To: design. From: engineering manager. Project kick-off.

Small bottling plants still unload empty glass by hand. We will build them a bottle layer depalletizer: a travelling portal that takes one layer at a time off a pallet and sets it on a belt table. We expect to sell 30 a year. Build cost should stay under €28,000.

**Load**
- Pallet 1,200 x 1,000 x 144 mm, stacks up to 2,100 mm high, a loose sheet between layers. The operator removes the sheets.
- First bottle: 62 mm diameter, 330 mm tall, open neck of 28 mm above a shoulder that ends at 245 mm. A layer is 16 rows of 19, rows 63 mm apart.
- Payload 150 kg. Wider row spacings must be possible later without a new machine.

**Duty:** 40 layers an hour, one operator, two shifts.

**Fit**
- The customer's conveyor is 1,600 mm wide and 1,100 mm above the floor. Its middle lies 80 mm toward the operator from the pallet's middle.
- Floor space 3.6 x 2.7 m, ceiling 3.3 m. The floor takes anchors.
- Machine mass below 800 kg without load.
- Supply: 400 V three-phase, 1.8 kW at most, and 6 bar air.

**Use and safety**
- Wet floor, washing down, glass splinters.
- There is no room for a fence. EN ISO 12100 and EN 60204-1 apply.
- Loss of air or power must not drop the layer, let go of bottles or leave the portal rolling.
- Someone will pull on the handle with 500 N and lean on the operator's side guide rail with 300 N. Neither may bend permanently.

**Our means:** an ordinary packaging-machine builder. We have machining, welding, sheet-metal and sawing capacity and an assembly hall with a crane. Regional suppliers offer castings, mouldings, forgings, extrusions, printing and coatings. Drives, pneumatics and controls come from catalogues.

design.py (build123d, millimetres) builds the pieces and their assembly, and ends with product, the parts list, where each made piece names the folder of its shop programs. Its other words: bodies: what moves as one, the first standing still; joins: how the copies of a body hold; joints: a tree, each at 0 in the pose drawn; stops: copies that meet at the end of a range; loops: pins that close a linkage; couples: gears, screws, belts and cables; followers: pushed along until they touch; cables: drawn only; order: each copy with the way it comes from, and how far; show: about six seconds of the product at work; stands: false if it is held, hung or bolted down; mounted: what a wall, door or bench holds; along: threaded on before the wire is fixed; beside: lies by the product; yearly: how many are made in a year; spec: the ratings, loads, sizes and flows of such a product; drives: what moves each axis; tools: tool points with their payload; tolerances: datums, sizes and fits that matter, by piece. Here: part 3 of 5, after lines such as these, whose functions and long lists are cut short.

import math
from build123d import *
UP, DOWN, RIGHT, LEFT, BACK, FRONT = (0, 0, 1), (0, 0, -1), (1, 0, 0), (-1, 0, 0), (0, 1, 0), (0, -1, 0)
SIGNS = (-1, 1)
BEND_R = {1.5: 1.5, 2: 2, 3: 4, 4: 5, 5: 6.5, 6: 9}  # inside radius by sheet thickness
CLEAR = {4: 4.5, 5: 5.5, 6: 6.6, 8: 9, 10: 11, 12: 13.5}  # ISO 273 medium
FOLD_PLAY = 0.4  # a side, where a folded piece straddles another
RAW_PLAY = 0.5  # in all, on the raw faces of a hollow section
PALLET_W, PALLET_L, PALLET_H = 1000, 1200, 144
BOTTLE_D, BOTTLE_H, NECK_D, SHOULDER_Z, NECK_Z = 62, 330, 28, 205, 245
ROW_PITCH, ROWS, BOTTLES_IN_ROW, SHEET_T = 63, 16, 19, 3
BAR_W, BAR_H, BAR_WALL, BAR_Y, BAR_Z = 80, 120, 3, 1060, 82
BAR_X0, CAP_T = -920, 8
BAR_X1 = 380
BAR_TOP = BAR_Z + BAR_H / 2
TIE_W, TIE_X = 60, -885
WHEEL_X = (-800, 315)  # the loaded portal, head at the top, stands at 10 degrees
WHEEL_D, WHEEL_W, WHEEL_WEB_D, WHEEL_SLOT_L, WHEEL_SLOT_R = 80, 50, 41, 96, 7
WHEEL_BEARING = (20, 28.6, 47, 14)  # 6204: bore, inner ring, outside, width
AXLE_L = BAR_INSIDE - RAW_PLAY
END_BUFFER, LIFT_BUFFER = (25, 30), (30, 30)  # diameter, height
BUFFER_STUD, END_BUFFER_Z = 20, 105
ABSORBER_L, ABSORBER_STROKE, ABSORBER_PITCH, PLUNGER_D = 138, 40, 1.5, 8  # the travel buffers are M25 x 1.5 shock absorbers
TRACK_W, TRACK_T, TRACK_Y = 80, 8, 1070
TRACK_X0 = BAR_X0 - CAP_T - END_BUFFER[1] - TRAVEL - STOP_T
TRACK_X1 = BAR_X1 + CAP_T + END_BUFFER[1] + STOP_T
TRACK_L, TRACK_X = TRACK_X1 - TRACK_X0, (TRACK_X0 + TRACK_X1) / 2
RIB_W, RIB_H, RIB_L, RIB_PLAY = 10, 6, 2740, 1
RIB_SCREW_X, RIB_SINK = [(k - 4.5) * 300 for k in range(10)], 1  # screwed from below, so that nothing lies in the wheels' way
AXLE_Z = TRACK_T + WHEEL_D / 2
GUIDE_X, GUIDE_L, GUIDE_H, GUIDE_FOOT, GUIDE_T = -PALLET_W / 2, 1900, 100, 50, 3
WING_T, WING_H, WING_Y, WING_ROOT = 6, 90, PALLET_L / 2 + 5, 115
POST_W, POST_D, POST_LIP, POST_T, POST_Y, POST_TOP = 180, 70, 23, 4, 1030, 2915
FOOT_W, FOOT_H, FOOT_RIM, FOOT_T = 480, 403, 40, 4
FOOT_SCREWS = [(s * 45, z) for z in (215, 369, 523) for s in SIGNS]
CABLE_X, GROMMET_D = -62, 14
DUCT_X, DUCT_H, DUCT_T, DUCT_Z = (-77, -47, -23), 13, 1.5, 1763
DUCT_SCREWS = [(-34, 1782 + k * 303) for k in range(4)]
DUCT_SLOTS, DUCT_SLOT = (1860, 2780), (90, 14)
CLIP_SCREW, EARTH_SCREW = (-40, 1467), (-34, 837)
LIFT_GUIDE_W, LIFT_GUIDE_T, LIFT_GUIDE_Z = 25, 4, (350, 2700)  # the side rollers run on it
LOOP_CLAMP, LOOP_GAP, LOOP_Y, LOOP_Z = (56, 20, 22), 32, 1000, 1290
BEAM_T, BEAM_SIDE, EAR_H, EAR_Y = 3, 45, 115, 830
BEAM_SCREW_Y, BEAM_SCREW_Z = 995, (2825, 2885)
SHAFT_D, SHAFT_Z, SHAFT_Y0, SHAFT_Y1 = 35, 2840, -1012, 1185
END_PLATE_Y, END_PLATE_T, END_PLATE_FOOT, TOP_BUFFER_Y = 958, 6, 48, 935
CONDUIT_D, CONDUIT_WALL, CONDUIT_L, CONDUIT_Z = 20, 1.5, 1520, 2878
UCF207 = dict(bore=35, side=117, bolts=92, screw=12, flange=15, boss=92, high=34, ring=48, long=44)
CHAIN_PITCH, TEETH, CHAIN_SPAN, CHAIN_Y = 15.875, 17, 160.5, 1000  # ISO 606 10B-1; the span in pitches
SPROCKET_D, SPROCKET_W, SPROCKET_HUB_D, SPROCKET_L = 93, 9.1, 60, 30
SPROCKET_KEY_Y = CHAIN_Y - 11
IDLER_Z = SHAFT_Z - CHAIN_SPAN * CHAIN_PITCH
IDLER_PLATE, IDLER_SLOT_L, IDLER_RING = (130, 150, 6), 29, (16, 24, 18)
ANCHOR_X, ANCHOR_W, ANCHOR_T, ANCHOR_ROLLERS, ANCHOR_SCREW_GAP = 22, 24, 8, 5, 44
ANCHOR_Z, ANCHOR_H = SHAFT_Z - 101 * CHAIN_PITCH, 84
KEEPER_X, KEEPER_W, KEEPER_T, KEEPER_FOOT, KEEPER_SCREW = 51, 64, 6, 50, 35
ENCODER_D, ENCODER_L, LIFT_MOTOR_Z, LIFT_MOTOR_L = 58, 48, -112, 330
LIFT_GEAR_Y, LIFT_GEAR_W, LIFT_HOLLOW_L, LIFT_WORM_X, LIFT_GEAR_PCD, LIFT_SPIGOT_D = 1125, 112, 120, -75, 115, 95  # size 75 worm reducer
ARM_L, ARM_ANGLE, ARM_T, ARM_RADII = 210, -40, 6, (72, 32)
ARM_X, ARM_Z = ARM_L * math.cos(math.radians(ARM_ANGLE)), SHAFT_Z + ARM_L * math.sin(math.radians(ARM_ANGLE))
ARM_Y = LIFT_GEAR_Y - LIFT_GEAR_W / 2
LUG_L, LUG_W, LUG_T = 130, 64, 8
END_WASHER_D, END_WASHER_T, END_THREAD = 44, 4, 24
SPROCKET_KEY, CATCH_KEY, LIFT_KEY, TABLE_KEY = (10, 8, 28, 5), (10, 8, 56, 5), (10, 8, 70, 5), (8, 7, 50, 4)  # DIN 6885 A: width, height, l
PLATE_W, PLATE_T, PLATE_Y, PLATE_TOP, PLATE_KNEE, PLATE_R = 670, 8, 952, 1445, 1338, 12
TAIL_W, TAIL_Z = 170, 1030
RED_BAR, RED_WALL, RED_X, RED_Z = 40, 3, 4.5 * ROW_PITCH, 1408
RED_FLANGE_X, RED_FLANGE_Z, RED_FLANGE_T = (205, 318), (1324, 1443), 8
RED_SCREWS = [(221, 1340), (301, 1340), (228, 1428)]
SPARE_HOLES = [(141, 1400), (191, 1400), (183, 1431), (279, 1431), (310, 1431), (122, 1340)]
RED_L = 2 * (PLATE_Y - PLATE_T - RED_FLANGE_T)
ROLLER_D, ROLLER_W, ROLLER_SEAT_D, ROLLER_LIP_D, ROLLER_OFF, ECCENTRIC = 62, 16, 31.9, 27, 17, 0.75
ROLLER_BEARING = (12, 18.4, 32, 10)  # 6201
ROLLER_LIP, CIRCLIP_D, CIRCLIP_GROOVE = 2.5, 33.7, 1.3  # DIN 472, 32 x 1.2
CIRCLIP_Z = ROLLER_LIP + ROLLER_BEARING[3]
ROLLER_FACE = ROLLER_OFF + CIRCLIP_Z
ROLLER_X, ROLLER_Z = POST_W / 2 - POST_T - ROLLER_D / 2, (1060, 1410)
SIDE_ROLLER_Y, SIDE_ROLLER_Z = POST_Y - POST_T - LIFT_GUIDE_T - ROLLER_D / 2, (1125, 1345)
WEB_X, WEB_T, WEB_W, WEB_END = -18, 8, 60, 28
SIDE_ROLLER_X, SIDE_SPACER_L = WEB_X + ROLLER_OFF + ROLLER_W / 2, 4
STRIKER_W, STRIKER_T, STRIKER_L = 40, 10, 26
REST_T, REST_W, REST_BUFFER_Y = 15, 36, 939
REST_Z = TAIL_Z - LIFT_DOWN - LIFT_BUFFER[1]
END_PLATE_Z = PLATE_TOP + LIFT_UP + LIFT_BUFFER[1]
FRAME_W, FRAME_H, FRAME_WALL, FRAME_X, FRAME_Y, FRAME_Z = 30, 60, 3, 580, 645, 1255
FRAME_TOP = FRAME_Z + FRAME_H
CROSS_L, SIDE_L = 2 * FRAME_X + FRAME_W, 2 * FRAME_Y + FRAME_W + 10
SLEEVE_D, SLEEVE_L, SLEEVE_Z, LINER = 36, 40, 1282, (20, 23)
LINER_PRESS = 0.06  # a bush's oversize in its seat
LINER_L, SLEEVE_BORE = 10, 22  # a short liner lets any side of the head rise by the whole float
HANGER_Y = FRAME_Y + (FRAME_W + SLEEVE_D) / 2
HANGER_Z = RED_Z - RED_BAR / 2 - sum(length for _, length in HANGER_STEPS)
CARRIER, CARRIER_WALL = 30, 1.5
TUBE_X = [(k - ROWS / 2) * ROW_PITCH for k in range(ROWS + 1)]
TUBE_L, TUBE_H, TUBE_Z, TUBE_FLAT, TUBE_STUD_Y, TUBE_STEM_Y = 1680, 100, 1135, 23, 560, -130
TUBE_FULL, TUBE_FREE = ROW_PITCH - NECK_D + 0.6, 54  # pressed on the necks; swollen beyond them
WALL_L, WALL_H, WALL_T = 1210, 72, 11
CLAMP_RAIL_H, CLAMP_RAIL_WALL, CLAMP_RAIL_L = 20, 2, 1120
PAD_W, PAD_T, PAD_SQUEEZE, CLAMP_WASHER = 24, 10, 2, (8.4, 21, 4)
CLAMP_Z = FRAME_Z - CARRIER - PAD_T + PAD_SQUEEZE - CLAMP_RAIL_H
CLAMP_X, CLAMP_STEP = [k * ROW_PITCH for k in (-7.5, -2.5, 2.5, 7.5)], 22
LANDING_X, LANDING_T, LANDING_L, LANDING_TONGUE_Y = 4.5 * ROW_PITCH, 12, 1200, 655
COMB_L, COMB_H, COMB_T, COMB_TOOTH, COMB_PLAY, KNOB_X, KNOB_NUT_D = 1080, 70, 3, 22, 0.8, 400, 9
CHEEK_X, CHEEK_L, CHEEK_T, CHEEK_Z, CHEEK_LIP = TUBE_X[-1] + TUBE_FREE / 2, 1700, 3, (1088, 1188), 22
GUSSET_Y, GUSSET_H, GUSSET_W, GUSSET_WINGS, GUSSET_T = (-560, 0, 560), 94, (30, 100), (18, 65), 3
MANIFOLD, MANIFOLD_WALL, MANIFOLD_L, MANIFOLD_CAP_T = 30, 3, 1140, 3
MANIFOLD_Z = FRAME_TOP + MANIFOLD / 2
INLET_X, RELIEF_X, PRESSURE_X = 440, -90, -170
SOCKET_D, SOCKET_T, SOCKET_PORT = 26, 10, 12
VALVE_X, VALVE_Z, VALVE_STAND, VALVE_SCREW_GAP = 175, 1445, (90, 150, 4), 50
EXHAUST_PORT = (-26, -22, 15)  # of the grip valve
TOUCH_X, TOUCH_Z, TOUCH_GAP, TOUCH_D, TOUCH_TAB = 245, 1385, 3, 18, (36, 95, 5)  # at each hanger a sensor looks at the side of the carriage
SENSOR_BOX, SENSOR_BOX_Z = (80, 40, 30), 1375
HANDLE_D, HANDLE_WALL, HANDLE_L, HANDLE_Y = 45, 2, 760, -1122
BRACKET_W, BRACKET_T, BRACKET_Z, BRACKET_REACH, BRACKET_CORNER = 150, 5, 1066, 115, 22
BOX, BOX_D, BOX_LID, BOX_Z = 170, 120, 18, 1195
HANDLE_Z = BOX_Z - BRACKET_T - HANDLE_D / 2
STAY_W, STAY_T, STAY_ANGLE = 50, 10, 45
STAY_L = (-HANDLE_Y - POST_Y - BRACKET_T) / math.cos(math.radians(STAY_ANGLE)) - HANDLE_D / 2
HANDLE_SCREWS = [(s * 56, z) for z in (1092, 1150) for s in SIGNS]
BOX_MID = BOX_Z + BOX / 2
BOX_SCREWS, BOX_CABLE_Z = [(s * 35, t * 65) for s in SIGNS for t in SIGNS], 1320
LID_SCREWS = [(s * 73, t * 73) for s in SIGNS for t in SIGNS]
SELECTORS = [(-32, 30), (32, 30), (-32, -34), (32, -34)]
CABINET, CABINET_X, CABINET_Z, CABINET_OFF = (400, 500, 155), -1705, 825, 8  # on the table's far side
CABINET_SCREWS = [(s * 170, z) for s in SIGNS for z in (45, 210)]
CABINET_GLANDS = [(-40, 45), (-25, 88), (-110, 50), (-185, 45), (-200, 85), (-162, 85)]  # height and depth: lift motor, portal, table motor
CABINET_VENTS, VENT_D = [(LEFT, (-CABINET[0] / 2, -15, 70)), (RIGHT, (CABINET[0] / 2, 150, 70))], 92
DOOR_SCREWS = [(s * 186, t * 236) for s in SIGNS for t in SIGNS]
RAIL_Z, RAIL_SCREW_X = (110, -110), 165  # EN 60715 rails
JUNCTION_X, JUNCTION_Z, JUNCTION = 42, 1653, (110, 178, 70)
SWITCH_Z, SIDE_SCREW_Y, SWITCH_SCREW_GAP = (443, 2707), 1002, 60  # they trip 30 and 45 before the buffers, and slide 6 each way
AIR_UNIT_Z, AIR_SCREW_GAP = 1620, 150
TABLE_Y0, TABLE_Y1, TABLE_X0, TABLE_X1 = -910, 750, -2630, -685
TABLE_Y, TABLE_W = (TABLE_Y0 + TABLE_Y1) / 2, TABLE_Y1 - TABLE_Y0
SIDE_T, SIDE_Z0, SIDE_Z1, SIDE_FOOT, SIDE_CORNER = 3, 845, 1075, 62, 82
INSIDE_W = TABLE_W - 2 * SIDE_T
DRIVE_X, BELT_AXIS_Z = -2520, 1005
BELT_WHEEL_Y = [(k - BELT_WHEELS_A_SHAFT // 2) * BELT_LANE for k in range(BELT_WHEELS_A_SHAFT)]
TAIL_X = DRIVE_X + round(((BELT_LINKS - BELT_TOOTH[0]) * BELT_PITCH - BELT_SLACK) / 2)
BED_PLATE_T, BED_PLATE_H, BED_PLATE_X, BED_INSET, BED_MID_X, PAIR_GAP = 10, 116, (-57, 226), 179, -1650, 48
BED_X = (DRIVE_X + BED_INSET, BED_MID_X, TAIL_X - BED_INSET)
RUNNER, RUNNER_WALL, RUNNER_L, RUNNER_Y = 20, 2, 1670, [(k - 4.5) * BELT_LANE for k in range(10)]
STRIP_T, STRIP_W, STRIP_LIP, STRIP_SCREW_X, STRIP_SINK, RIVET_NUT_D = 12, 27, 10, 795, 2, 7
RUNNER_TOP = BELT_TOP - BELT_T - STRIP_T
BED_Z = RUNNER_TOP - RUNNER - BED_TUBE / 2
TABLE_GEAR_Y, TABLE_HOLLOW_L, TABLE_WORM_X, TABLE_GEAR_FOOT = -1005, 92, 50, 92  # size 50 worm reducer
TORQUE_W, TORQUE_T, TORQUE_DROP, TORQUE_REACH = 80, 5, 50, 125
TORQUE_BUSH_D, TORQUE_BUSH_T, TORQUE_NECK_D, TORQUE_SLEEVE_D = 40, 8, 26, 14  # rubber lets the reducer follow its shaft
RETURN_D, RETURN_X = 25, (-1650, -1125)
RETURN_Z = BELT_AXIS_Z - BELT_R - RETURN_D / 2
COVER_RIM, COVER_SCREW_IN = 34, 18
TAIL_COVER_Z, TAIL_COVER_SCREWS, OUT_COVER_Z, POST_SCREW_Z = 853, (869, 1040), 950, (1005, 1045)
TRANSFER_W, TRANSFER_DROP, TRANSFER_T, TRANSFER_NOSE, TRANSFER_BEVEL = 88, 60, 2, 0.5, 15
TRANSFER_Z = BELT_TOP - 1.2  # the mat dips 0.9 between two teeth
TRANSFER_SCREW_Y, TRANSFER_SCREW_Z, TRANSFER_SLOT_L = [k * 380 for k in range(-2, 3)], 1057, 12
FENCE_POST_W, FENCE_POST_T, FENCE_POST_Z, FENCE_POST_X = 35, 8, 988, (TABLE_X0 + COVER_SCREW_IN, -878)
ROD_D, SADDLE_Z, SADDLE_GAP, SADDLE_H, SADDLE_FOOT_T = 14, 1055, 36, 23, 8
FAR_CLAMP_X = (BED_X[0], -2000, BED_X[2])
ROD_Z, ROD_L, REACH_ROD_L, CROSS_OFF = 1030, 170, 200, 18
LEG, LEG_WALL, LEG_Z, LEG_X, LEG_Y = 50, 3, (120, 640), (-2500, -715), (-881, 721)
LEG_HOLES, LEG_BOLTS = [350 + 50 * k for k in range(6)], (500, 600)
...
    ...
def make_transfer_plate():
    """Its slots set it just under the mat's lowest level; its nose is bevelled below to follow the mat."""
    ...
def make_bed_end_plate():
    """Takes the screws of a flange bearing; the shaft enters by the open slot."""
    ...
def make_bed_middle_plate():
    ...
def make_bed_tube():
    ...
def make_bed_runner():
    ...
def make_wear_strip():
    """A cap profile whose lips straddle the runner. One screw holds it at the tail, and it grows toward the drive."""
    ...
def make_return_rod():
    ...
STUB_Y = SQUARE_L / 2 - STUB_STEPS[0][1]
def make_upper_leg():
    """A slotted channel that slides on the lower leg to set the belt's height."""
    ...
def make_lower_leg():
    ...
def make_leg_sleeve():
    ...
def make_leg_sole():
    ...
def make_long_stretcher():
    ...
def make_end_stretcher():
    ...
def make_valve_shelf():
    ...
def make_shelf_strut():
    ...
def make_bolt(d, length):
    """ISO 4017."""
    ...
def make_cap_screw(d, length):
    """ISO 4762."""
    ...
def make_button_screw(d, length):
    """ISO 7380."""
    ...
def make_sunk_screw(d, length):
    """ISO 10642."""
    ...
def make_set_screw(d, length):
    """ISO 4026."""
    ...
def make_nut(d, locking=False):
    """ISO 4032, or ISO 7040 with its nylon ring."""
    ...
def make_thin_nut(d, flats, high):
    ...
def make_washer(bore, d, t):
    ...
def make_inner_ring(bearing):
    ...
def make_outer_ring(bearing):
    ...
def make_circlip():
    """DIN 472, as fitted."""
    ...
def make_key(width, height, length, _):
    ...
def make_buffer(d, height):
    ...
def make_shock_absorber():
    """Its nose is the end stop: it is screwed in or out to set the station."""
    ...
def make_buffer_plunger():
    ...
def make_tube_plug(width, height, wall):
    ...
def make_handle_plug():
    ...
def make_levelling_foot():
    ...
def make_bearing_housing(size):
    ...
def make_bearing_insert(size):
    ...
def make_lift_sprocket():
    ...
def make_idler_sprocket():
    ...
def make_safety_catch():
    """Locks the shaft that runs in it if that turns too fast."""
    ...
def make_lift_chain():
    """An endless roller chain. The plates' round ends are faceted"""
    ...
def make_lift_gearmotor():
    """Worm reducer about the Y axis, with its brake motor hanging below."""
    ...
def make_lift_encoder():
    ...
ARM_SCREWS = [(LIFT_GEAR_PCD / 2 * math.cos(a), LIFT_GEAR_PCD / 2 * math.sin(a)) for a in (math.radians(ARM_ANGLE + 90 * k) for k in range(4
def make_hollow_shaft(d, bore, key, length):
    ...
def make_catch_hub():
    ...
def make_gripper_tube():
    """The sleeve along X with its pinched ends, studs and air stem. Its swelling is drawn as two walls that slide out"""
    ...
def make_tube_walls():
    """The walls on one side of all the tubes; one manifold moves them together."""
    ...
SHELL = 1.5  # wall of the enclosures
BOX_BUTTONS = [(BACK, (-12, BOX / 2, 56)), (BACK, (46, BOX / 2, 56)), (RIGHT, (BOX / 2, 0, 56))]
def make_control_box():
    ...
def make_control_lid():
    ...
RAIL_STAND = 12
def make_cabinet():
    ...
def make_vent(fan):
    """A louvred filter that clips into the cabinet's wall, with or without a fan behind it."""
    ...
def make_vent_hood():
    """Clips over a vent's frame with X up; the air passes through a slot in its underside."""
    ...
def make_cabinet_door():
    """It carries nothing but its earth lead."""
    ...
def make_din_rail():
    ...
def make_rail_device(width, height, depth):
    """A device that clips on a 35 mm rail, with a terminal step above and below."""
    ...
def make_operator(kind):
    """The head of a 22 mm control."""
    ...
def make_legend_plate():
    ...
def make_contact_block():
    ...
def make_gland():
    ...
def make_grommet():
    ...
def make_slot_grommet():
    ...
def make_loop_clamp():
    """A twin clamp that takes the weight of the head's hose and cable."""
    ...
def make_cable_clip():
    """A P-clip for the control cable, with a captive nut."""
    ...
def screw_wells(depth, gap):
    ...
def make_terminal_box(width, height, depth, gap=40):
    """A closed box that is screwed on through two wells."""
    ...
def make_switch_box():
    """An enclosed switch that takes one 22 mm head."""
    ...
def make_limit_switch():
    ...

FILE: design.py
TOUCH_REACH = RED_X - RED_BAR / 2 - TOUCH_GAP - TOUCH_X


def make_contact_sensor():
    with BuildPart() as sensor:
        boss(TOUCH_D, 46, DOWN)
        boss(12, 60, DOWN)
    return sensor.part


def make_air_unit():
    """Filter regulator with its gauge, on a wall bracket."""
    with BuildPart() as unit:
        block((-16, 16), (-85, 85), (0, 5), 4)
        block((-26, 26), (-20, 30), (5, 46), 5, Axis.Y)
        boss(32, 36, BACK, (0, 30, 24))
        boss(36, 46, FRONT, (0, -20, 25))
        boss(50, 16, RIGHT, (26, -2, 31))
        drill(CLEAR[4], 5, UP, [(0, s * AIR_SCREW_GAP / 2, 5) for s in SIGNS])
    return unit.part


DUMP_VALVE_X = -62


def make_service_unit():
    """Filter regulator with its gauge, and after it the soft-start and dump valve."""
    with BuildPart() as unit:
        block((-38, 38), (-25, 25), (0, 50), 5, Axis.Y)
        boss(34, 38, BACK, (0, 25, 25))  # locking knob
        boss(40, 60, FRONT, (0, -25, 25))  # bowl
        boss(34, 14, UP, (0, 0, 50))
        block((DUMP_VALVE_X - 24, DUMP_VALVE_X + 24), (-25, 25), (0, 50), 5, Axis.Y)
        block((DUMP_VALVE_X - 13, DUMP_VALVE_X + 13), (25, 58), (5, 35), 3, Axis.Y)  # coil
        screw_wells(50, VALVE_SCREW_GAP)
    return unit.part


def make_solenoid_valve(coils=SIGNS):
    with BuildPart() as valve:
        block((-40, 40), (-22, 22), (0, 30), 2)
        for s in coils:
            block(sorted((s * 40, s * 72)), (-16, 14), (2, 28), 3)  # coil
            block(sorted((s * 45, s * 68)), (14, 26), (4, 26), 2, Axis.Y)  # keyed plug
        boss(18, 12, FRONT, (0, -22, 17))
        drill(CLEAR[4], 30, UP, [(s * VALVE_SCREW_GAP / 2, 0, 30) for s in SIGNS])
        drill(16, 12, UP, [(0, 0, 30)])  # inlet
    return valve.part


def make_grip_valve():
    with BuildPart() as valve:
        add(make_solenoid_valve())
        drill(16, 8, FRONT, [EXHAUST_PORT])
    return valve.part


def make_ejector():
    """Screwed into the grip valve's exhaust; it sucks the vented tubes flat."""
    with BuildPart() as ejector:
        add(make_port_fitting(16, 22, 24, 60))
        block((-38, -8), (-11, 11), (18, 44), 3, Axis.X)  # coil
    return ejector.part


def make_main_valve():
    with BuildPart() as valve:
        block((-35, 35), (-20, 20), (0, 30), 2)
        boss(28, 18, BACK, (0, 20, 15))  # knob
        boss(26, 12, FRONT, (0, -20, 15))  # G1/2 inlet
        drill(CLEAR[4], 30, UP, [(s * VALVE_SCREW_GAP / 2, 0, 30) for s in SIGNS])
    return valve.part


def make_regulator():
    """Screwed into the grip valve by its nipple, so that the low pressure has a short way."""
    with BuildPart() as regulator:
        boss(16, 10, DOWN)
        hexagon(22, 0, 12)
        block((-20, 20), (-20, 20), (12, 52), 4)
        boss(38, 22, FRONT, (0, -20, 32))
        boss(28, 42, FRONT, (0, -20, 32))  # locking knob
    return regulator.part


def make_port_fitting(thread, flats, d, length, bore=0):
    with BuildPart() as fitting:
        hexagon(flats, 0, 7)
        boss(d, length - 7, UP, (0, 0, 7))
        boss(thread, 6, DOWN)
        if bore:
            Hole(bore / 2)
    return fitting.part


def make_star_knob():
    with BuildPart() as knob:
        with BuildSketch(Plane.XY.offset(10)):
            Circle(16)
            with PolarLocations(19, 6):
                Circle(6, mode=Mode.SUBTRACT)
        extrude(amount=10)
        boss(14, 10)
        boss(6, 10, DOWN)
    return knob.part


def make_saddle():
    with BuildPart() as saddle:
        block((-30, 30), (-13, 13), (1, SADDLE_H), 9)
        with BuildSketch(Plane.XZ):
            SlotCenterToCenter(ROD_D, ROD_D, rotation=90)
        extrude(amount=13, both=True, mode=Mode.SUBTRACT)
        drill(CLEAR[6], SADDLE_H, UP, [(s * SADDLE_GAP / 2, 0, SADDLE_H) for s in SIGNS])
    return saddle.part


def make_cross_clamp():
    with BuildPart() as clamp:
        block((-14, CROSS_OFF + 14), (-16, 16), (-16, 18), 5)
        boss(14, 26, UP, (CROSS_OFF + 2, 0, 18))
        block((CROSS_OFF - 4, CROSS_OFF + 62), (-6, 6), (38, 50), 4)  # lever
        drill(ROD_D, 34, UP, [(0, 0, 18)])
        drill(ROD_D, 32, BACK, [(CROSS_OFF, 16, 0)])
    return clamp.part


# ---------------------------------------------------------------- the load

def make_pallet():
    board, runner = 22, 100
    with BuildPart() as pallet:
        for z, high, size, counts in ((0, board, (runner, PALLET_L), (3, 1)), (board, PALLET_H - 3 * board, (runner, 145), (3, 3)),
                                      (PALLET_H - 2 * board, board, (runner, PALLET_L), (3, 1)), (PALLET_H - board, board, (PALLET_W, 145), (1, 7))):
            with BuildSketch(Plane.XY.offset(z)):
                with GridLocations((PALLET_W - size[0]) / max(counts[0] - 1, 1), (PALLET_L - size[1]) / max(counts[1] - 1, 1), *counts):
                    Rectangle(*size)
            extrude(amount=high)
    return pallet.part


def make_bottle_layer():
    r, neck = BOTTLE_D / 2, NECK_D / 2
    with BuildPart() as bottle:
        revolve(Plane.XZ * outline([(0, 0), (r, 0), (r, SHOULDER_Z), (neck, NECK_Z), (neck, BOTTLE_H), (0, BOTTLE_H)]), Axis.Z)
    return Compound([place * bottle.part.solid() for place in GridLocations(ROW_PITCH, ROW_PITCH, ROWS, BOTTLES_IN_ROW)])


def make_separator_sheet():
    with BuildPart() as sheet:
        with BuildSketch():
            RectangleRounded(PALLET_W + 30, PALLET_L + 30, 40)
        extrude(amount=SHEET_T)
    return sheet.part


# ---------------------------------------------------------------- where the copies stand

HALF_TURN, ALONG_Y = Rot(0, 0, 180), Rot(0, 0, 90)


def both(*places):
    """Places at the far upright, and before them the same at the near one."""
    return [HALF_TURN * p for p in places] + list(places)


def on(frames, *places):
    return [frame * p for frame in frames for p in places]


def table_face(points, off=0, sides=SIGNS, facing=1):
    """Places (x, z) so far off the table's outer faces, looking outward or inward."""
    return [at(x, TABLE_Y + s * (TABLE_W / 2 + off), z, (0, s * facing, 0)) for s in sides for x, z in points]


def pair(gap, z=0):
    return [Pos(s * gap / 2, 0, z) for s in SIGNS]


WEB_Y, LIP_Y = POST_Y - POST_T, POST_Y - POST_D
TRACKS = [Pos(TRACK_X, 0, TRACK_T / 2) * p for p in both(Pos(0, TRACK_Y))]
WHEELS = [at(x, s * BAR_Y, AXLE_Z, BACK) for s in SIGNS for x in WHEEL_X]
WHEEL_BEARINGS = on(WHEELS, Pos(0, 0, -WHEEL_W / 2), Pos(0, 0, WHEEL_W / 2 - WHEEL_BEARING[3]))
BAR_CAPS = [at(x, s * BAR_Y, BAR_Z, way) for s in SIGNS for x, way in ((BAR_X0, LEFT), (BAR_X1, RIGHT))]
PLUNGER_OUT = (ABSORBER_STROKE, 0) * 2  # the portal stands against the pallet end's stops
PLUNGERS = [cap * at(0, END_BUFFER_Z - BAR_Z, CAP_T + END_BUFFER[1] + out, DOWN) for cap, out in zip(BAR_CAPS, PLUNGER_OUT)]
TRAVEL_BUFFERS = on(BAR_CAPS, Pos(0, END_BUFFER_Z - BAR_Z, CAP_T))
IDLERS = both(at(0, CHAIN_Y + IDLER_RING[2] / 2, IDLER_Z, FRONT))
SHAFT = at(0, 0, SHAFT_Z, RIGHT)
SPROCKETS = [at(0, s * CHAIN_Y, SHAFT_Z, (0, -s, 0), RIGHT) for s in SIGNS]
SHAFT_BEARINGS = both(at(0, END_PLATE_Y - END_PLATE_T, SHAFT_Z, FRONT))
SHAFT_ENDS = [at(0, SHAFT_Y1, SHAFT_Z, BACK), at(DRIVE_X, TABLE_GEAR_Y - TABLE_HOLLOW_L / 2, BELT_AXIS_Z, FRONT)]
TIP = at(LEVER_TIP.X, LEVER_TIP.Y - ECCENTRIC, STRETCHER_Z - LEVER_H / 2, DOWN, BACK)
ROLLER_SEATS = [seat for s in SIGNS for seat in (*(at(t * ROLLER_X, s * PLATE_Y, z - ECCENTRIC, (0, s, 0), UP) for t in SIGNS for z in ROLLER_Z),
                                                 *(at(WEB_X, s * SIDE_ROLLER_Y, z - ECCENTRIC, RIGHT, UP) for z in SIDE_ROLLER_Z))] + [TIP * Pos(0, 0, length_of(TIP_POST_STEPS))]
SIDE_ROLLERS, FACE_ROLLERS = (5, 6, 11, 12), (1, 2, 3, 4, 7, 8, 9, 10, 13)
SIDE_ROLLER_ENDS, FACE_ROLLER_ENDS = ([ROLLER_SEATS[k - 1] * Pos(0, 0, ROLLER_FACE) for k in kind] for kind in (SIDE_ROLLERS, FACE_ROLLERS))
ROLLERS = on(ROLLER_SEATS, Pos(ECCENTRIC, 0, ROLLER_OFF))
ROLLER_BEARINGS = on(ROLLERS, Pos(0, 0, ROLLER_LIP))
KEEPERS = [at(KEEPER_X, s * (PLATE_Y - PLATE_T), ANCHOR_Z, (0, 0, s)) for s in SIGNS]
HANGERS = [Pos(t * RED_X, s * HANGER_Y) for s in SIGNS for t in SIGNS]
CROSS_Z, SIDE_Z = FRAME_Z + FRAME_H / 2, FRAME_Z - FRAME_H / 2
GUSSET_Z = FRAME_Z - FRAME_H + BEND_R[GUSSET_T] * math.sin(math.atan2((GUSSET_W[1] - GUSSET_W[0]) / 2, GUSSET_H))
COMBS = [*both(at(0, FRAME_Y - FRAME_W / 2, FRAME_Z, FRONT)), at(0, -FRAME_W / 2, FRAME_Z, FRONT)]
TUBES = [Pos(x, 0, TUBE_Z) * ALONG_Y for x in TUBE_X]
ISOLATOR, STOP_BOX, MAIN_VALVE, SERVICE_UNIT = table_face(SIDE_UNITS, sides=[1])
VALVES = [at(VALVE_X, MANIFOLD / 2, VALVE_Z, FRONT), *(at(x, SHELF_Y, SHELF_Z, BACK) for x in (TRAVEL_VALVE_X, BRAKE_VALVE_X)), MAIN_VALVE]
TERMINAL_BOXES = [at(JUNCTION_X, POST_Y, JUNCTION_Z, BACK), at(INLET_BOX_X, SHELF_Y, SHELF_Z, BACK), at(VALVE_X, MANIFOLD / 2 + VALVE_STAND[2], SENSOR_BOX_Z, BACK)]
CONTROLS, CUBICLE = at(0, -POST_Y, BOX_MID, FRONT), at(CABINET_X, TABLE_Y1 + CABINET_OFF, CABINET_Z, BACK)
OPERATORS = [*(CONTROLS * Pos(x, y, BOX_D) for x, y in SELECTORS), *(CONTROLS * at(*p, way) for way, p in BOX_BUTTONS), *on([ISOLATOR, STOP_BOX], Pos(0, 0, SWITCH_BOX[2]))]
GLANDS = [CUBICLE * at(CABINET[0] / 2, *point, RIGHT) for point in CABINET_GLANDS]
CABINET_FEET, BOX_FEET = [CUBICLE * Pos(*point) for point in CABINET_SCREWS], [CONTROLS * Pos(*point) for point in BOX_SCREWS]
EARTHS = [at(EARTH_SCREW[0], -WEB_Y, EARTH_SCREW[1], BACK), at(SHELF_EARTH[0], SHELF_Y, SHELF_EARTH[1], BACK)]
LOOP_CLAMPS = [at(POST_W / 2, LOOP_Y, LOOP_Z, RIGHT), at(SPARE_HOLES[1][0], PLATE_Y, SPARE_HOLES[1][1], BACK)]
TOUCHES = [at(t * TOUCH_X, s * FRAME_Y, TOUCH_Z, (t, 0, 0)) for s in SIGNS for t in SIGNS]
SOCKETS = [Pos(x, 0, FRAME_TOP + MANIFOLD) for x in (INLET_X, RELIEF_X)]
CLAMPS = both(*[Pos(x, FRAME_Y) for x in CLAMP_X])
VENTS = [CUBICLE * at(*point, way, BACK) for way, point in CABINET_VENTS]  # their X points up
RAILS = [CUBICLE * Pos(0, z, RAIL_STAND) for z in RAIL_Z]
UPPER_RAIL, LOWER_RAIL = on(RAILS, Pos(0, 0, 7.5))
SWITCHES = [at(-POST_W / 2, SIDE_SCREW_Y, z, LEFT) for z in SWITCH_Z]
AIR_UNIT = at(-POST_W / 2, SIDE_SCREW_Y, AIR_UNIT_Z, LEFT)
BELT_X, BELT_SHAFT_X = (DRIVE_X + TAIL_X) / 2, (DRIVE_X, TAIL_X)
BED_PLATE_Y = [TABLE_Y + s * (INSIDE_W - BED_PLATE_T) / 2 for s in SIGNS]
STRIPS = [Pos(BELT_X, TABLE_Y + y, RUNNER_TOP) for y in RUNNER_Y]
TRANSFER_SCREWS = [at(TABLE_X0, TABLE_Y + y, TRANSFER_SCREW_Z, LEFT) for y in TRANSFER_SCREW_Y]
TORQUE_SLEEVE_L = TORQUE_T + 2 * TORQUE_BUSH_T
TORQUE_PIN = at(DRIVE_X + TABLE_WORM_X, TABLE_GEAR_Y, BELT_AXIS_Z - TABLE_GEAR_FOOT, DOWN)
BELT_WHEELS = [at(x, TABLE_Y + y, BELT_AXIS_Z, FRONT) for x in BELT_SHAFT_X for y in BELT_WHEEL_Y]
TABLE_BEARINGS = table_face([(x, BELT_AXIS_Z) for x in BELT_SHAFT_X])
STUBS = [at(x, TABLE_Y + s * STUB_Y, BELT_AXIS_Z, (0, s, 0)) for s in SIGNS for x in BELT_SHAFT_X]
COVER_POINTS = [(TABLE_X1 - COVER_SCREW_IN, z) for z in TAIL_COVER_SCREWS]
OUT_POINTS, TAIL_POST_POINTS = ([(x, z) for z in POST_SCREW_Z] for x in FENCE_POST_X)
CLAMP_FEET = table_face([(BED_X[2], BELT_AXIS_Z)], sides=[-1]) + table_face([(x, BELT_AXIS_Z) for x in FAR_CLAMP_X], sides=[1])
ROD_OFF = SADDLE_FOOT_T + ROD_D / 2
LEGS = [Pos(x, y) * turn for y in LEG_Y for x, turn in zip(LEG_X, (HALF_TURN, Rot()))]
LEVER = Pos(PIVOT.X, PIVOT.Y, STRETCHER_Z) * Rot(0, 0, 90 - SWING)
CLEVIS_Z = (STRETCHER_Z - STRETCHER / 2 - CLEVIS_T, STRETCHER_Z + STRETCHER / 2)

EYES = [Pos(p.X, p.Y, CYLINDER_Z) * Rot(0, 0, CYLINDER_ANGLE) for p in (REAR_EYE, ROD_EYE)]
POST_ENDS = [*on(IDLERS, Pos(0, 0, IDLER_RING[2])), *on(EYES, Pos(0, 0, ROD_POST_STEPS[1][1] - EYE_W / 2))]
LOCK_SEATS = [*on(HANGERS, at(0, 0, SLEEVE_Z, DOWN)), at(PIVOT.X, PIVOT.Y, CLEVIS_Z[0] - RAW_PLAY, DOWN)]


def copies(piece, places):
    return [place * piece for place in places]


if __name__ == "__main__":
    assembly = Compound(children=[
        *copies(make_track(), TRACKS),  # Track
        Pos(TRACK_X, -BAR_Y, TRACK_T + RIB_H / 2) * make_track_rib(),  # Track rib-1
        *copies(make_sunk_screw(5, 12), [at(TRACK_X + x, -BAR_Y, RIB_SINK, DOWN) for x in RIB_SCREW_X]),  # Rib screw
        *copies(make_track_stop(), [at(x, s * TRACK_Y, TRACK_T, way) for s in SIGNS for x, way in ((TRACK_X0, RIGHT), (TRACK_X1, LEFT))]),  # Track stop
        Pos(GUIDE_X, 0) * make_pallet_guide(),  # Pallet guide-1
        *copies(make_guide_wing(), [at(GUIDE_X, s * WING_Y, WING_T + WING_H / 2, (0, 0, s)) for s in SIGNS]),  # Guide wing
        *copies(make_wing_foot(), [at(GUIDE_X, s * WING_Y, WING_T * (s < 0), (0, 0, s)) for s in SIGNS]),  # Wing foot

        *copies(make_wheel_bar(), [Pos(0, s * BAR_Y, BAR_Z) for s in SIGNS]),  # Wheel bar
        *copies(make_bar_cap(), BAR_CAPS),  # Bar cap
        *copies(make_shock_absorber(), TRAVEL_BUFFERS),  # Travel buffer
        *copies(make_buffer_plunger(), PLUNGERS),  # Buffer plunger
        *copies(make_thin_nut(END_BUFFER[0], 32, 8), TRAVEL_BUFFERS),  # Travel buffer nut
        Pos(TIE_X, 0, BAR_Z) * ALONG_Y * make_base_tie(),  # Base tie-1
        Pos(TIE_X, CHANNEL_Y, BAR_TOP) * make_roller_channel(),  # Roller channel-1
        *copies(make_grooved_wheel(), WHEELS[:2]),  # Grooved wheel
        *copies(make_plain_wheel(), WHEELS[2:]),  # Plain wheel
        *copies(make_inner_ring(WHEEL_BEARING), WHEEL_BEARINGS),  # Wheel bearing inner
        *copies(make_outer_ring(WHEEL_BEARING), WHEEL_BEARINGS),  # Wheel bearing outer
        *copies(make_axle(), on(WHEELS, Pos(0, 0, -AXLE_L / 2))),  # Axle
        *copies(make_axle_spacer(), on(WHEELS, *[at(0, 0, s * WHEEL_W / 2, (0, 0, s)) for s in SIGNS])),  # Axle spacer
        *copies(make_bolt(10, 20), on(WHEELS, *[at(0, 0, s * BAR_W / 2, (0, 0, s)) for s in SIGNS])),  # Axle bolt
        *copies(make_foot_plate(), both(at(0, POST_Y, BAR_TOP, BACK))),  # Foot plate

        Pos(0, -POST_Y) * make_near_upright(),  # Near upright-1
        Pos(0, POST_Y) * make_far_upright(),  # Far upright-1
        *copies(make_lift_guide(), [at(SIDE_ROLLER_X, s * (WEB_Y - LIFT_GUIDE_T / 2), sum(LIFT_GUIDE_Z) / 2, BACK, UP) for s in SIGNS]),  # Lift guide
        *copies(make_bolt(8, 20), both(*[at(x, POST_Y + FOOT_T, z, BACK) for x, z in FOOT_SCREWS[2:]])),  # Foot bolt
        *copies(make_nut(8, True), both(*[at(x, WEB_Y, z, FRONT) for x, z in FOOT_SCREWS[2:]])),  # Foot nut
        *copies(make_bolt(8, 25), both(*[at(x, POST_Y + FOOT_T, z, BACK) for x, z in FOOT_SCREWS[:2]])),  # Idler bolt
        *copies(make_nut(8, True), both(*[at(x, WEB_Y - IDLER_PLATE[2], z, FRONT) for x, z in FOOT_SCREWS[:2]])),  # Idler nut
        *copies(make_buffer_rest(), both(Pos(0, LIP_Y, REST_Z - REST_T))),  # Buffer rest
        *copies(make_buffer(*LIFT_BUFFER), both(at(0, REST_BUFFER_Y, REST_Z), at(0, TOP_BUFFER_Y, END_PLATE_Z, DOWN))),  # Lift buffer
        *copies(make_nut(8, True), both(at(0, TOP_BUFFER_Y, END_PLATE_Z + END_PLATE_T))),  # Buffer nut
        Pos(0, -POST_Y, DUCT_Z) * make_cable_duct(),  # Cable duct-1
        *copies(make_button_screw(4, 6), [at(x, -POST_Y - DUCT_T, z, FRONT) for x, z in DUCT_SCREWS]),  # Duct screw
        *copies(make_slot_grommet(), [at(CABLE_X, -POST_Y, z, FRONT) for z in DUCT_SLOTS]),  # Slot grommet
        at(CLIP_SCREW[0], -POST_Y, CLIP_SCREW[1], FRONT) * make_button_screw(6, 10),  # Clip screw-1
        at(CLIP_SCREW[0], -WEB_Y, CLIP_SCREW[1], BACK) * make_cable_clip(),  # Cable clip-1
        *copies(make_button_screw(6, 12), [place * at(0, 0, -t, DOWN) for place, t in zip(EARTHS, (POST_T, SHELF_T))]),  # Earth screw
        *copies(make_washer(6.4, 12, 1), EARTHS),  # Earth lug
        *copies(make_nut(6), on(EARTHS, Pos(0, 0, 1))),  # Earth nut
        *copies(make_loop_clamp(), LOOP_CLAMPS),  # Loop clamp
        *copies(make_bolt(8, 40), on(LOOP_CLAMPS, Pos(0, 0, LOOP_CLAMP[2]))),  # Loop bolt
        *copies(make_nut(8, True), [place * at(0, 0, -t, DOWN) for place, t in zip(LOOP_CLAMPS, (POST_T, PLATE_T))]),  # Loop nut
        Pos(0, 0, POST_TOP) * make_crossbeam(),  # Crossbeam-1
        *copies(make_bearing_plate(), both(Pos(0, END_PLATE_Y, SHAFT_Z))),  # Bearing plate
        at((CONDUIT_D - POST_W) / 2 - FOLD_PLAY, -CONDUIT_L / 2, CONDUIT_Z, BACK) * make_conduit(),  # Conduit-1
        *copies(make_bolt(8, 20), [at(t * (POST_W / 2 + FOLD_PLAY + BEAM_T), s * BEAM_SCREW_Y, z, (t, 0, 0)) for t in SIGNS for s in SIGNS for z in BEAM_SCREW_Z]),  # Beam bolt
        *copies(make_nut(8, True), [at(t * (POST_W / 2 - POST_T), s * BEAM_SCREW_Y, z, (-t, 0, 0)) for t in SIGNS for s in SIGNS for z in BEAM_SCREW_Z]),  # Beam nut

        SHAFT * make_cross_shaft(),  # Cross shaft-1
        SHAFT_BEARINGS[0] * make_safety_catch(),  # Safety catch-1
        at(0, CATCH_Y, SHAFT_Z, BACK, RIGHT) * make_catch_hub(),  # Safety catch hub-1
        SHAFT * Pos(CATCH_Y, 0, SHAFT_D / 2 - CATCH_KEY[3]) * make_key(*CATCH_KEY),  # Catch key-1
        SHAFT_BEARINGS[1] * make_bearing_housing(UCF207),  # Shaft bearing housing-1
        SHAFT_BEARINGS[1] * make_bearing_insert(UCF207),  # Shaft bearing insert-1
        *copies(make_set_screw(6, 6), [at(0, y, SHAFT_Z - SHAFT_D / 2 - 6, DOWN) for y in (CATCH_Y + CATCH_SCREW[2], END_PLATE_Y - END_PLATE_T - UCF207["long"] + 5)]),  # Shaft bearing set screw
        *copies(make_bolt(12, 35), on(SHAFT_BEARINGS, *[Pos(x, y, UCF207["flange"]) for x, y in square_of(UCF207["bolts"])])),  # Shaft bearing bolt
        *copies(make_nut(12, True), on(SHAFT_BEARINGS, *[at(x, y, -END_PLATE_T, DOWN) for x, y in square_of(UCF207["bolts"])])),  # Shaft bearing nut
        *copies(make_key(*SPROCKET_KEY), on([SHAFT], *pair(2 * SPROCKET_KEY_Y, SHAFT_D / 2 - SPROCKET_KEY[3]))),  # Sprocket key
        SHAFT * Pos(LIFT_GEAR_Y, 0, SHAFT_D / 2 - LIFT_KEY[3]) * make_key(*LIFT_KEY),  # Lift key-1
        *copies(make_lift_sprocket(), SPROCKETS),  # Lift sprocket
        *copies(make_set_screw(8, 12), [at(0, s * (CHAIN_Y - 17), SHAFT_Z - SHAFT_D / 2 - 12, DOWN) for s in SIGNS]),  # Sprocket set screw
        *copies(make_lift_chain(), [at(0, s * CHAIN_Y, SHAFT_Z, FRONT) for s in SIGNS]),  # Lift chain
        *copies(make_idler_plate(), both(at(0, WEB_Y, FOOT_SCREWS[0][1], FRONT))),  # Idler plate
        *copies(make_idler_post(), both(at(0, WEB_Y - IDLER_PLATE[2], IDLER_Z, FRONT))),  # Idler post
        *copies(make_washer(*IDLER_RING), IDLERS),  # Idler ring
        *copies(make_idler_sprocket(), [at(0, s * CHAIN_Y, IDLER_Z, FRONT, LEFT) for s in SIGNS]),  # Idler sprocket
        *copies(make_washer(8.4, 24, 2), POST_ENDS),  # Post washer
        *copies(make_bolt(8, 16), on(POST_ENDS, Pos(0, 0, 2))),  # Post bolt
        Pos(0, LIFT_GEAR_Y, SHAFT_Z) * make_lift_gearmotor(),  # Lift gearmotor-1
        at(LIFT_WORM_X, LIFT_GEAR_Y, SHAFT_Z + LIFT_MOTOR_Z - LIFT_MOTOR_L, DOWN) * make_lift_encoder(),  # Lift encoder-1
        at(0, LIFT_GEAR_Y, SHAFT_Z, BACK, RIGHT) * make_hollow_shaft(50, SHAFT_D, LIFT_KEY, LIFT_HOLLOW_L),  # Lift gear output-1
        at(0, CHAIN_Y + SPROCKET_W / 2, SHAFT_Z, BACK) * make_shaft_spacer(),  # Shaft spacer-1
        *copies(make_end_washer(), SHAFT_ENDS),  # End washer
        *copies(make_washer(10.7, 16.6, 2), on(SHAFT_ENDS, Pos(0, 0, END_WASHER_T))),  # Wedge washer
        *copies(make_bolt(10, 25), on(SHAFT_ENDS, Pos(0, 0, END_WASHER_T + 2))),  # End bolt
        at(0, ARM_Y, SHAFT_Z, FRONT) * Rot(0, 0, ARM_ANGLE) * make_torque_arm(),  # Torque arm-1
        *copies(make_bolt(8, 20), [at(x, ARM_Y - ARM_T, SHAFT_Z + z, FRONT) for x, z in ARM_SCREWS]),  # Arm bolt
        at(ARM_X, POST_Y + LUG_T, ARM_Z, FRONT) * make_torque_lug(),  # Torque lug-1
        at(ARM_X, POST_Y + LUG_T, ARM_Z, BACK) * make_torque_spacer(),  # Torque spacer-1
        at(ARM_X, POST_Y, ARM_Z, FRONT) * make_bolt(10, 55),  # Lug bolt-1
        at(ARM_X, ARM_Y, ARM_Z, BACK) * make_nut(10, True),  # Lug nut-1

        *copies(make_carriage_plate(), [at(0, y, PLATE_TOP, FRONT) for y in (PLATE_T - PLATE_Y, PLATE_Y)]),  # Carriage plate
        *copies(make_striker_pad(), both(*[Pos(0, PLATE_Y - PLATE_T - STRIKER_L / 2, z) * ALONG_Y for z in (TAIL_Z + STRIKER_T / 2, PLATE_TOP - STRIKER_T / 2)])),  # Striker pad
        *copies(make_roller_web(), [at(WEB_X - WEB_T * (s > 0), s * PLATE_Y, SIDE_ROLLER_Z[0], (s, 0, 0)) for s in SIGNS]),  # Roller web
        *copies(make_eccentric_bush(), on(ROLLER_SEATS, Pos(ECCENTRIC, 0))),  # Eccentric bush
        *copies(make_guide_roller(), ROLLERS),  # Guide roller
        *copies(make_inner_ring(ROLLER_BEARING), ROLLER_BEARINGS),  # Roller bearing inner
        *copies(make_outer_ring(ROLLER_BEARING), ROLLER_BEARINGS),  # Roller bearing outer
        *copies(make_circlip(), on(ROLLERS, Pos(0, 0, CIRCLIP_Z))),  # Roller circlip
        *copies(make_washer(8.4, 16, 1.6), FACE_ROLLER_ENDS),  # Roller washer
        *copies(make_button_screw(8, 40), on(FACE_ROLLER_ENDS, Pos(0, 0, 1.6))),  # Roller screw
        *copies(make_washer(8.4, 16, SIDE_SPACER_L), SIDE_ROLLER_ENDS),  # Side roller spacer
        *copies(make_bolt(8, 45), on(SIDE_ROLLER_ENDS, Pos(0, 0, SIDE_SPACER_L))),  # Side roller bolt
        *copies(make_anchor_block(), [at(ANCHOR_X, s * PLATE_Y, ANCHOR_Z, (0, s, 0)) for s in SIGNS]),  # Anchor block
        *copies(make_chain_anchor(), [at(ANCHOR_X, s * CHAIN_Y, ANCHOR_Z, FRONT) for s in SIGNS]),  # Chain anchor
        *copies(make_chain_keeper(), KEEPERS),  # Chain keeper
        *copies(make_bolt(8, 16), on(KEEPERS, *[at(KEEPER_SCREW, -KEEPER_T, s * ANCHOR_SCREW_GAP / 2, FRONT) for s in SIGNS])),  # Keeper bolt
        *copies(make_cap_screw(8, 60), [at(ANCHOR_X, s * (PLATE_Y - PLATE_T), ANCHOR_Z + t * ANCHOR_SCREW_GAP / 2, (0, -s, 0)) for s in SIGNS for t in SIGNS]),  # Anchor screw
        *copies(make_carriage_bar(), [Pos(s * RED_X, 0, RED_Z) * ALONG_Y for s in SIGNS]),  # Carriage bar
        *copies(make_bar_flange(), [at(t * RED_X, s * (RED_L + RED_FLANGE_T) / 2, RED_Z, (0, -t, 0)) for t in SIGNS for s in SIGNS]),  # Bar flange
        *copies(make_bolt(8, 16), [at(t * x, s * RED_L / 2, z, (0, -s, 0)) for s in SIGNS for t in SIGNS for x, z in RED_SCREWS]),  # Flange bolt
        *copies(make_bar_sleeve(), on(HANGERS, Pos(0, 0, RED_Z - RED_BAR / 2))),  # Bar sleeve
        *copies(make_hanger_rod(), on(HANGERS, Pos(0, 0, HANGER_Z))),  # Hanger rod
        *copies(make_button_screw(10, 60), on(HANGERS, Pos(0, 0, RED_Z + RED_BAR / 2))),  # Hanger screw
        *copies(make_washer(17, 30, 3), LOCK_SEATS),  # Large washer
        *copies(make_nut(16, True), on(LOCK_SEATS, Pos(0, 0, 3))),  # Lock nut

        *copies(make_head_end_tube(), both(Pos(0, FRAME_Y, CROSS_Z))),  # Head end tube
        Pos(0, 0, CROSS_Z) * make_head_middle_tube(),  # Head middle tube-1
        *copies(make_head_side_tube(), [Pos(s * FRAME_X, 0, SIDE_Z) * ALONG_Y for s in SIGNS]),  # Head side tube
        *copies(make_tube_plug(FRAME_W, FRAME_H, FRAME_WALL), both(*[at(CROSS_L / 2, k * FRAME_Y, CROSS_Z, RIGHT) for k in (-1, 0, 1)]) + both(*[at(s * FRAME_X, SIDE_L / 2, SIDE_Z, BACK) for s in SIGNS])),  # Frame plug
        *copies(make_hanger_sleeve(), on(HANGERS, Pos(0, 0, SLEEVE_Z))),  # Hanger sleeve
        *copies(make_washer(LINER[0], LINER[1] + LINER_PRESS, LINER_L), on(HANGERS, Pos(0, 0, SLEEVE_Z + SLEEVE_L - LINER_L))),  # Sleeve liner
        *copies(make_carrier_bar(), [Pos(x, 0, FRAME_Z - CARRIER / 2) * ALONG_Y for x in TUBE_X]),  # Carrier bar
        *copies(make_tube_plug(CARRIER, CARRIER, CARRIER_WALL), [at(x, s * SIDE_L / 2, FRAME_Z - CARRIER / 2, (0, s, 0)) for s in SIGNS for x in TUBE_X]),  # Carrier plug
        *copies(make_clamp_rail(), both(Pos(0, FRAME_Y, CLAMP_Z + CLAMP_RAIL_H / 2))),  # Clamp rail
        *copies(make_clamp_pad(), both(Pos(0, FRAME_Y, CLAMP_Z + CLAMP_RAIL_H))),  # Clamp pad
        *copies(make_landing_bar(), [at(s * LANDING_X, 0, FRAME_Z, RIGHT) for s in SIGNS]),  # Landing bar
        *copies(make_clamp_sleeve(), on(CLAMPS, Pos(0, 0, CLAMP_Z))),  # Clamp sleeve
        *copies(make_bolt(8, 140), on(CLAMPS, Pos(0, 0, FRAME_TOP))),  # Clamp bolt
        *copies(make_washer(*CLAMP_WASHER), on(CLAMPS, at(0, 0, CLAMP_Z, DOWN))),  # Clamp washer
        *copies(make_nut(8, True), on(CLAMPS, at(0, 0, CLAMP_Z - CLAMP_WASHER[2], DOWN))),  # Clamp nut
        *copies(make_pitch_comb(), COMBS),  # Pitch comb
        *copies(make_washer(6, KNOB_NUT_D, 14), on(COMBS, *[Pos(s * KNOB_X, FRAME_H / 2, -14) for s in SIGNS])),  # Comb nut
        *copies(make_star_knob(), on(COMBS, *[Pos(s * KNOB_X, FRAME_H / 2, COMB_T) for s in SIGNS])),  # Hand screw
        *copies(make_gripper_tube(), TUBES),  # Gripper tube
        *copies(make_tube_walls(), both(Pos((TUBE_FULL - WALL_T) / 2, 0, TUBE_Z))),  # Tube walls
        *copies(make_nut(6, True), [Pos(x, s * TUBE_STUD_Y, FRAME_Z) for s in SIGNS for x in TUBE_X]),  # Tube nut
        *copies(make_side_cheek(), both(Pos(CHEEK_X, 0, CHEEK_Z[0]))),  # Side cheek
        *copies(make_cheek_bracket(), both(*[at(CHEEK_X + CHEEK_T, y, GUSSET_Z, RIGHT) for y in GUSSET_Y])),  # Cheek bracket
        Pos(0, 0, MANIFOLD_Z) * make_manifold(),  # Manifold-1
        *copies(make_manifold_cap(), both(at(MANIFOLD_L / 2, 0, MANIFOLD_Z, RIGHT))),  # Manifold cap
        *copies(make_port_fitting(10, 14, 14, 22, 6), [at(x, -MANIFOLD / 2, MANIFOLD_Z, FRONT) for x in TUBE_X]),  # Hose fitting
        *copies(make_manifold_socket(), SOCKETS),  # Manifold socket
        SOCKETS[0] * Pos(0, 0, SOCKET_T) * make_port_fitting(16, 22, 22, 30, 11),  # Inlet fitting-1
        SOCKETS[1] * Pos(0, 0, SOCKET_T) * make_port_fitting(16, 22, 20, 40),  # Relief valve-1
        Pos(PRESSURE_X, 0, FRAME_TOP + MANIFOLD) * make_port_fitting(10, 17, 28, 60),  # Pressure switch-1
        VALVES[0] * Pos(0, 0, -VALVE_STAND[2]) * make_valve_stand(),  # Valve stand-1
        VALVES[0] * make_grip_valve(),  # Grip valve-1
        VALVES[0] * at(*EXHAUST_PORT, FRONT) * make_ejector(),  # Ejector-1
        VALVES[0] * Pos(0, 0, 30) * make_regulator(),  # Grip regulator-1
        VALVES[1] * make_solenoid_valve(),  # Travel valve-1
        VALVES[2] * make_solenoid_valve([-1]),  # Brake valve-1
        MAIN_VALVE * make_main_valve(),  # Main air valve-1
        SERVICE_UNIT * make_service_unit(),  # Service unit-1
        *copies(make_cap_screw(4, 35), on(VALVES, *pair(VALVE_SCREW_GAP, 30))),  # Valve screw
        *copies(make_sensor_tab(), on(TOUCHES, Pos(0, 0, -TOUCH_TAB[2]))),  # Sensor tab
        *copies(make_contact_sensor(), on(TOUCHES, Pos(0, 0, TOUCH_REACH))),  # Contact sensor
        *copies(make_thin_nut(TOUCH_D, 24, 4), on(TOUCHES, Pos(), at(0, 0, -TOUCH_TAB[2], DOWN))),  # Sensor nut

        at(-HANDLE_L / 2, HANDLE_Y, HANDLE_Z, RIGHT) * make_handle(),  # Handle-1
        *copies(make_handle_plug(), [at(s * HANDLE_L / 2, HANDLE_Y, HANDLE_Z, (s, 0, 0)) for s in SIGNS]),  # Handle plug
        Pos(0, -POST_Y, BOX_Z) * make_handle_bracket(),  # Handle bracket-1
        Pos(0, HANDLE_Y, HANDLE_Z) * Rot(0, 0, -90) * Rot(0, -STAY_ANGLE, 0) * Pos(-STAY_L - HANDLE_D / 2, 0) * make_handle_stay(),  # Handle stay-1
        *copies(make_bolt(8, 20), [at(x, -POST_Y - BRACKET_T, z, FRONT) for x, z in HANDLE_SCREWS]),  # Handle bolt
        *copies(make_nut(8, True), [at(x, -WEB_Y, z, BACK) for x, z in HANDLE_SCREWS]),  # Handle nut
        CONTROLS * make_control_box(),  # Control box-1
        *copies(make_washer(4.1, 9, 1), on(BOX_FEET, Pos(0, 0, SHELL))),  # Box washer
        *copies(make_button_screw(4, 8), on(BOX_FEET, Pos(0, 0, SHELL + 1))),  # Box screw
        CONTROLS * Pos(0, 0, BOX_D - BOX_LID) * make_control_lid(),  # Control lid-1
        *copies(make_button_screw(5, 30), [*(CONTROLS * Pos(x, y, BOX_D) for x, y in LID_SCREWS), *(CUBICLE * Pos(x, y, CABINET[2]) for x, y in DOOR_SCREWS)]),  # Lid screw
        *copies(make_legend_plate(), OPERATORS[:4]),  # Legend plate
        OPERATORS[0] * Pos(0, 0, 1) * make_operator("selector"),  # Lit selector-1
        *copies(make_operator("selector"), on(OPERATORS[1:4], Pos(0, 0, 1))),  # Selector
        *copies(make_operator("mushroom"), [OPERATORS[4], OPERATORS[8]]),  # Emergency stop
        *copies(make_operator("button"), OPERATORS[5:7]),  # Push button
        OPERATORS[7] * make_operator("selector"),  # Isolator handle-1
        *copies(make_contact_block(), on(OPERATORS[:7], Pos(0, 0, -SHELL))),  # Contact block
        ISOLATOR * make_switch_box(),  # Isolator-1
        STOP_BOX * make_switch_box(),  # Stop box-1
        *copies(make_cap_screw(4, 10), on([ISOLATOR, STOP_BOX, SERVICE_UNIT], *pair(VALVE_SCREW_GAP, 6))),  # Side unit screw
        *copies(make_grommet(), [at(CABLE_X, -POST_Y - SHELL, BOX_CABLE_Z, FRONT), at(CABLE_X, POST_Y, JUNCTION_Z, BACK)]),  # Grommet
        CUBICLE * make_cabinet(),  # Cabinet-1
        CUBICLE * Pos(0, 0, CABINET[2] - BOX_LID) * make_cabinet_door(),  # Cabinet door-1
        *copies(make_washer(8.4, 20, CABINET_OFF), on(CABINET_FEET, Pos(0, 0, -CABINET_OFF))),  # Cabinet spacer
        *copies(make_washer(8.7, 14, 1), on(CABINET_FEET, Pos(0, 0, SHELL))),  # Cabinet washer
        *copies(make_bolt(8, 25), on(CABINET_FEET, Pos(0, 0, SHELL + 1))),  # Cabinet bolt
        *copies(make_nut(8), on(CABINET_FEET, at(0, 0, -CABINET_OFF - SIDE_T, DOWN))),  # Cabinet nut
        VENTS[0] * make_vent(True),  # Filter fan-1
        VENTS[1] * make_vent(False),  # Outlet filter-1
        *copies(make_vent_hood(), VENTS),  # Vent hood
        *copies(make_gland(), GLANDS),  # Cable gland
        *copies(make_thin_nut(20, 26, 5), on(GLANDS, at(0, 0, -SHELL, DOWN))),  # Gland nut
        *copies(make_din_rail(), RAILS),  # DIN rail
        *copies(make_button_screw(5, 8), on(RAILS, *pair(2 * RAIL_SCREW_X, 1))),  # Rail screw
        UPPER_RAIL * Pos(120, 0) * make_rail_device(72, 143, 130),  # Lift inverter-1
        UPPER_RAIL * Pos(67, 0) * make_rail_device(30, 130, 70),  # Braking resistor-1
        UPPER_RAIL * Pos(27, 0) * make_rail_device(45, 78, 85),  # Brake contactor-1
        UPPER_RAIL * Pos(-20, 0) * make_rail_device(45, 100, 115),  # Safety relay-1
        UPPER_RAIL * Pos(-109, 0) * make_rail_device(130, 100, 75),  # PLC-1
        LOWER_RAIL * Pos(-135, 0) * make_rail_device(40, 110, 100),  # Power supply-1
        *copies(make_rail_device(45, 90, 80), [LOWER_RAIL * Pos(x, 0) for x in (-88, -41)]),  # Motor breaker
        LOWER_RAIL * Pos(40, 0) * make_rail_device(108, 50, 48),  # Terminal strip-1
        LOWER_RAIL * Pos(122, 0) * make_rail_device(45, 78, 85),  # Table contactor-1
        TERMINAL_BOXES[0] * make_terminal_box(*JUNCTION),  # Head junction box-1
        TERMINAL_BOXES[1] * make_terminal_box(*INLET_BOX),  # Supply box-1
        TERMINAL_BOXES[2] * make_terminal_box(*SENSOR_BOX),  # Head terminal box-1
        *copies(make_cap_screw(4, 10), on(TERMINAL_BOXES, *pair(40, 6))),  # Junction screw
        *copies(make_limit_switch(), SWITCHES),  # Limit sensor

        *copies(make_cap_screw(4, 30), on(SWITCHES, *[Pos(0, s * SWITCH_SCREW_GAP / 2, 25) for s in SIGNS])),  # Limit screw
        AIR_UNIT * make_air_unit(),  # Air unit-1
        *copies(make_cap_screw(4, 10), [AIR_UNIT * Pos(0, s * AIR_SCREW_GAP / 2, 5) for s in SIGNS]),  # Air unit screw

        *copies(make_lower_leg(), on(LEGS, Pos(0, 0, LEG_Z[0]))),  # Lower leg
        *copies(make_leg_sleeve(), on(LEGS, *[at(-LEG / 2, 0, z, RIGHT) for z in LEG_BOLTS])),  # Leg sleeve
        *copies(make_leg_sole(), on(LEGS, Pos(0, 0, LEG_Z[0] - SOLE_T))),  # Leg sole
        *copies(make_levelling_foot(), LEGS),  # Levelling foot
        *copies(make_nut(16), on(LEGS, at(0, 0, LEG_Z[0] - SOLE_T, DOWN))),  # Foot lock nut
        *copies(make_upper_leg(), on(LEGS, Pos(0, 0, SHOE_Z))),  # Upper leg
        *copies(make_washer(*LEG_WASHER), on(LEGS, *[at(LEG / 2 + SHOE_T, 0, z, RIGHT) for z in LEG_BOLTS])),  # Leg washer
        *copies(make_bolt(10, 65), on(LEGS, *[at(LEG / 2 + SHOE_T + LEG_WASHER[2], 0, z, RIGHT) for z in LEG_BOLTS])),  # Leg bolt
        *copies(make_nut(10), on(LEGS, *[at(-LEG / 2, 0, z, LEFT) for z in LEG_BOLTS])),  # Leg nut
        *copies(make_long_stretcher(), [Pos(sum(LEG_X) / 2, y, STRETCHER_Z) for y in LEG_Y]),  # Long stretcher
        *copies(make_end_stretcher(), [Pos(x, TABLE_Y, STRETCHER_Z) * ALONG_Y for x in LEG_X]),  # End stretcher
        at(SHELF_X, SHELF_Y, SHELF_Z, FRONT) * make_valve_shelf(),  # Valve shelf-1
        Pos(STRUT_X, LEG_Y[1], CLEVIS_Z[1]) * make_shelf_strut(),  # Shelf strut-1
        at(DRIVE_X, TABLE_Y0, BELT_AXIS_Z, FRONT) * make_near_table_side(),  # Near table side-1
        at(DRIVE_X, TABLE_Y1, BELT_AXIS_Z, FRONT) * make_far_table_side(),  # Far table side-1
        Pos(TABLE_X1, TABLE_Y, TAIL_COVER_Z) * make_tail_cover(),  # Tail cover-1
        Pos(TABLE_X0, TABLE_Y, OUT_COVER_Z) * HALF_TURN * make_outfeed_cover(),  # Outfeed cover-1
        Pos(TABLE_X0, TABLE_Y, TRANSFER_Z) * make_transfer_plate(),  # Transfer plate-1
        *copies(make_washer(5.3, 10, 1), on(TRANSFER_SCREWS, Pos(0, 0, TRANSFER_T))),  # Transfer washer
        *copies(make_button_screw(5, 12), on(TRANSFER_SCREWS, Pos(0, 0, TRANSFER_T + 1))),  # Transfer screw
        *copies(make_bolt(8, 16), table_face(COVER_POINTS) + table_face(OUT_POINTS, sides=[1])),  # Cover bolt
        *copies(make_nut(8), table_face(COVER_POINTS + OUT_POINTS, -2 * SIDE_T, facing=-1)),  # Cover nut
        *copies(make_bed_end_plate(), [at(x, y, BELT_AXIS_Z, way) for y in BED_PLATE_Y for x, way in ((DRIVE_X, FRONT), (TAIL_X, BACK))]),  # Bed end plate
        *copies(make_bed_middle_plate(), [at(BED_MID_X, y, BELT_AXIS_Z, FRONT) for y in BED_PLATE_Y]),  # Bed middle plate
        *copies(make_bolt(8, 12), table_face([(BED_MID_X + s * PAIR_GAP / 2, BELT_AXIS_Z) for s in SIGNS])),  # Bed bolt
        *copies(make_bed_tube(), [Pos(x, TABLE_Y, BED_Z) * ALONG_Y for x in BED_X]),  # Bed tube
        *copies(make_bed_runner(), [Pos(BELT_X, TABLE_Y + y, RUNNER_TOP - RUNNER / 2) for y in RUNNER_Y]),  # Bed runner
        *copies(make_wear_strip(), STRIPS),  # Wear strip
        *copies(make_washer(5, RIVET_NUT_D, 11), on(STRIPS, Pos(STRIP_SCREW_X, 0, -11)) + on(TRANSFER_SCREWS, Pos(0, 0, -11))),  # Rivet nut
        *copies(make_sunk_screw(5, 16), on(STRIPS, Pos(STRIP_SCREW_X, 0, STRIP_T - STRIP_SINK))),  # Strip screw
        *copies(make_return_rod(), [at(x, TABLE_Y0 + SIDE_T, RETURN_Z, BACK) for x in RETURN_X]),  # Return rod
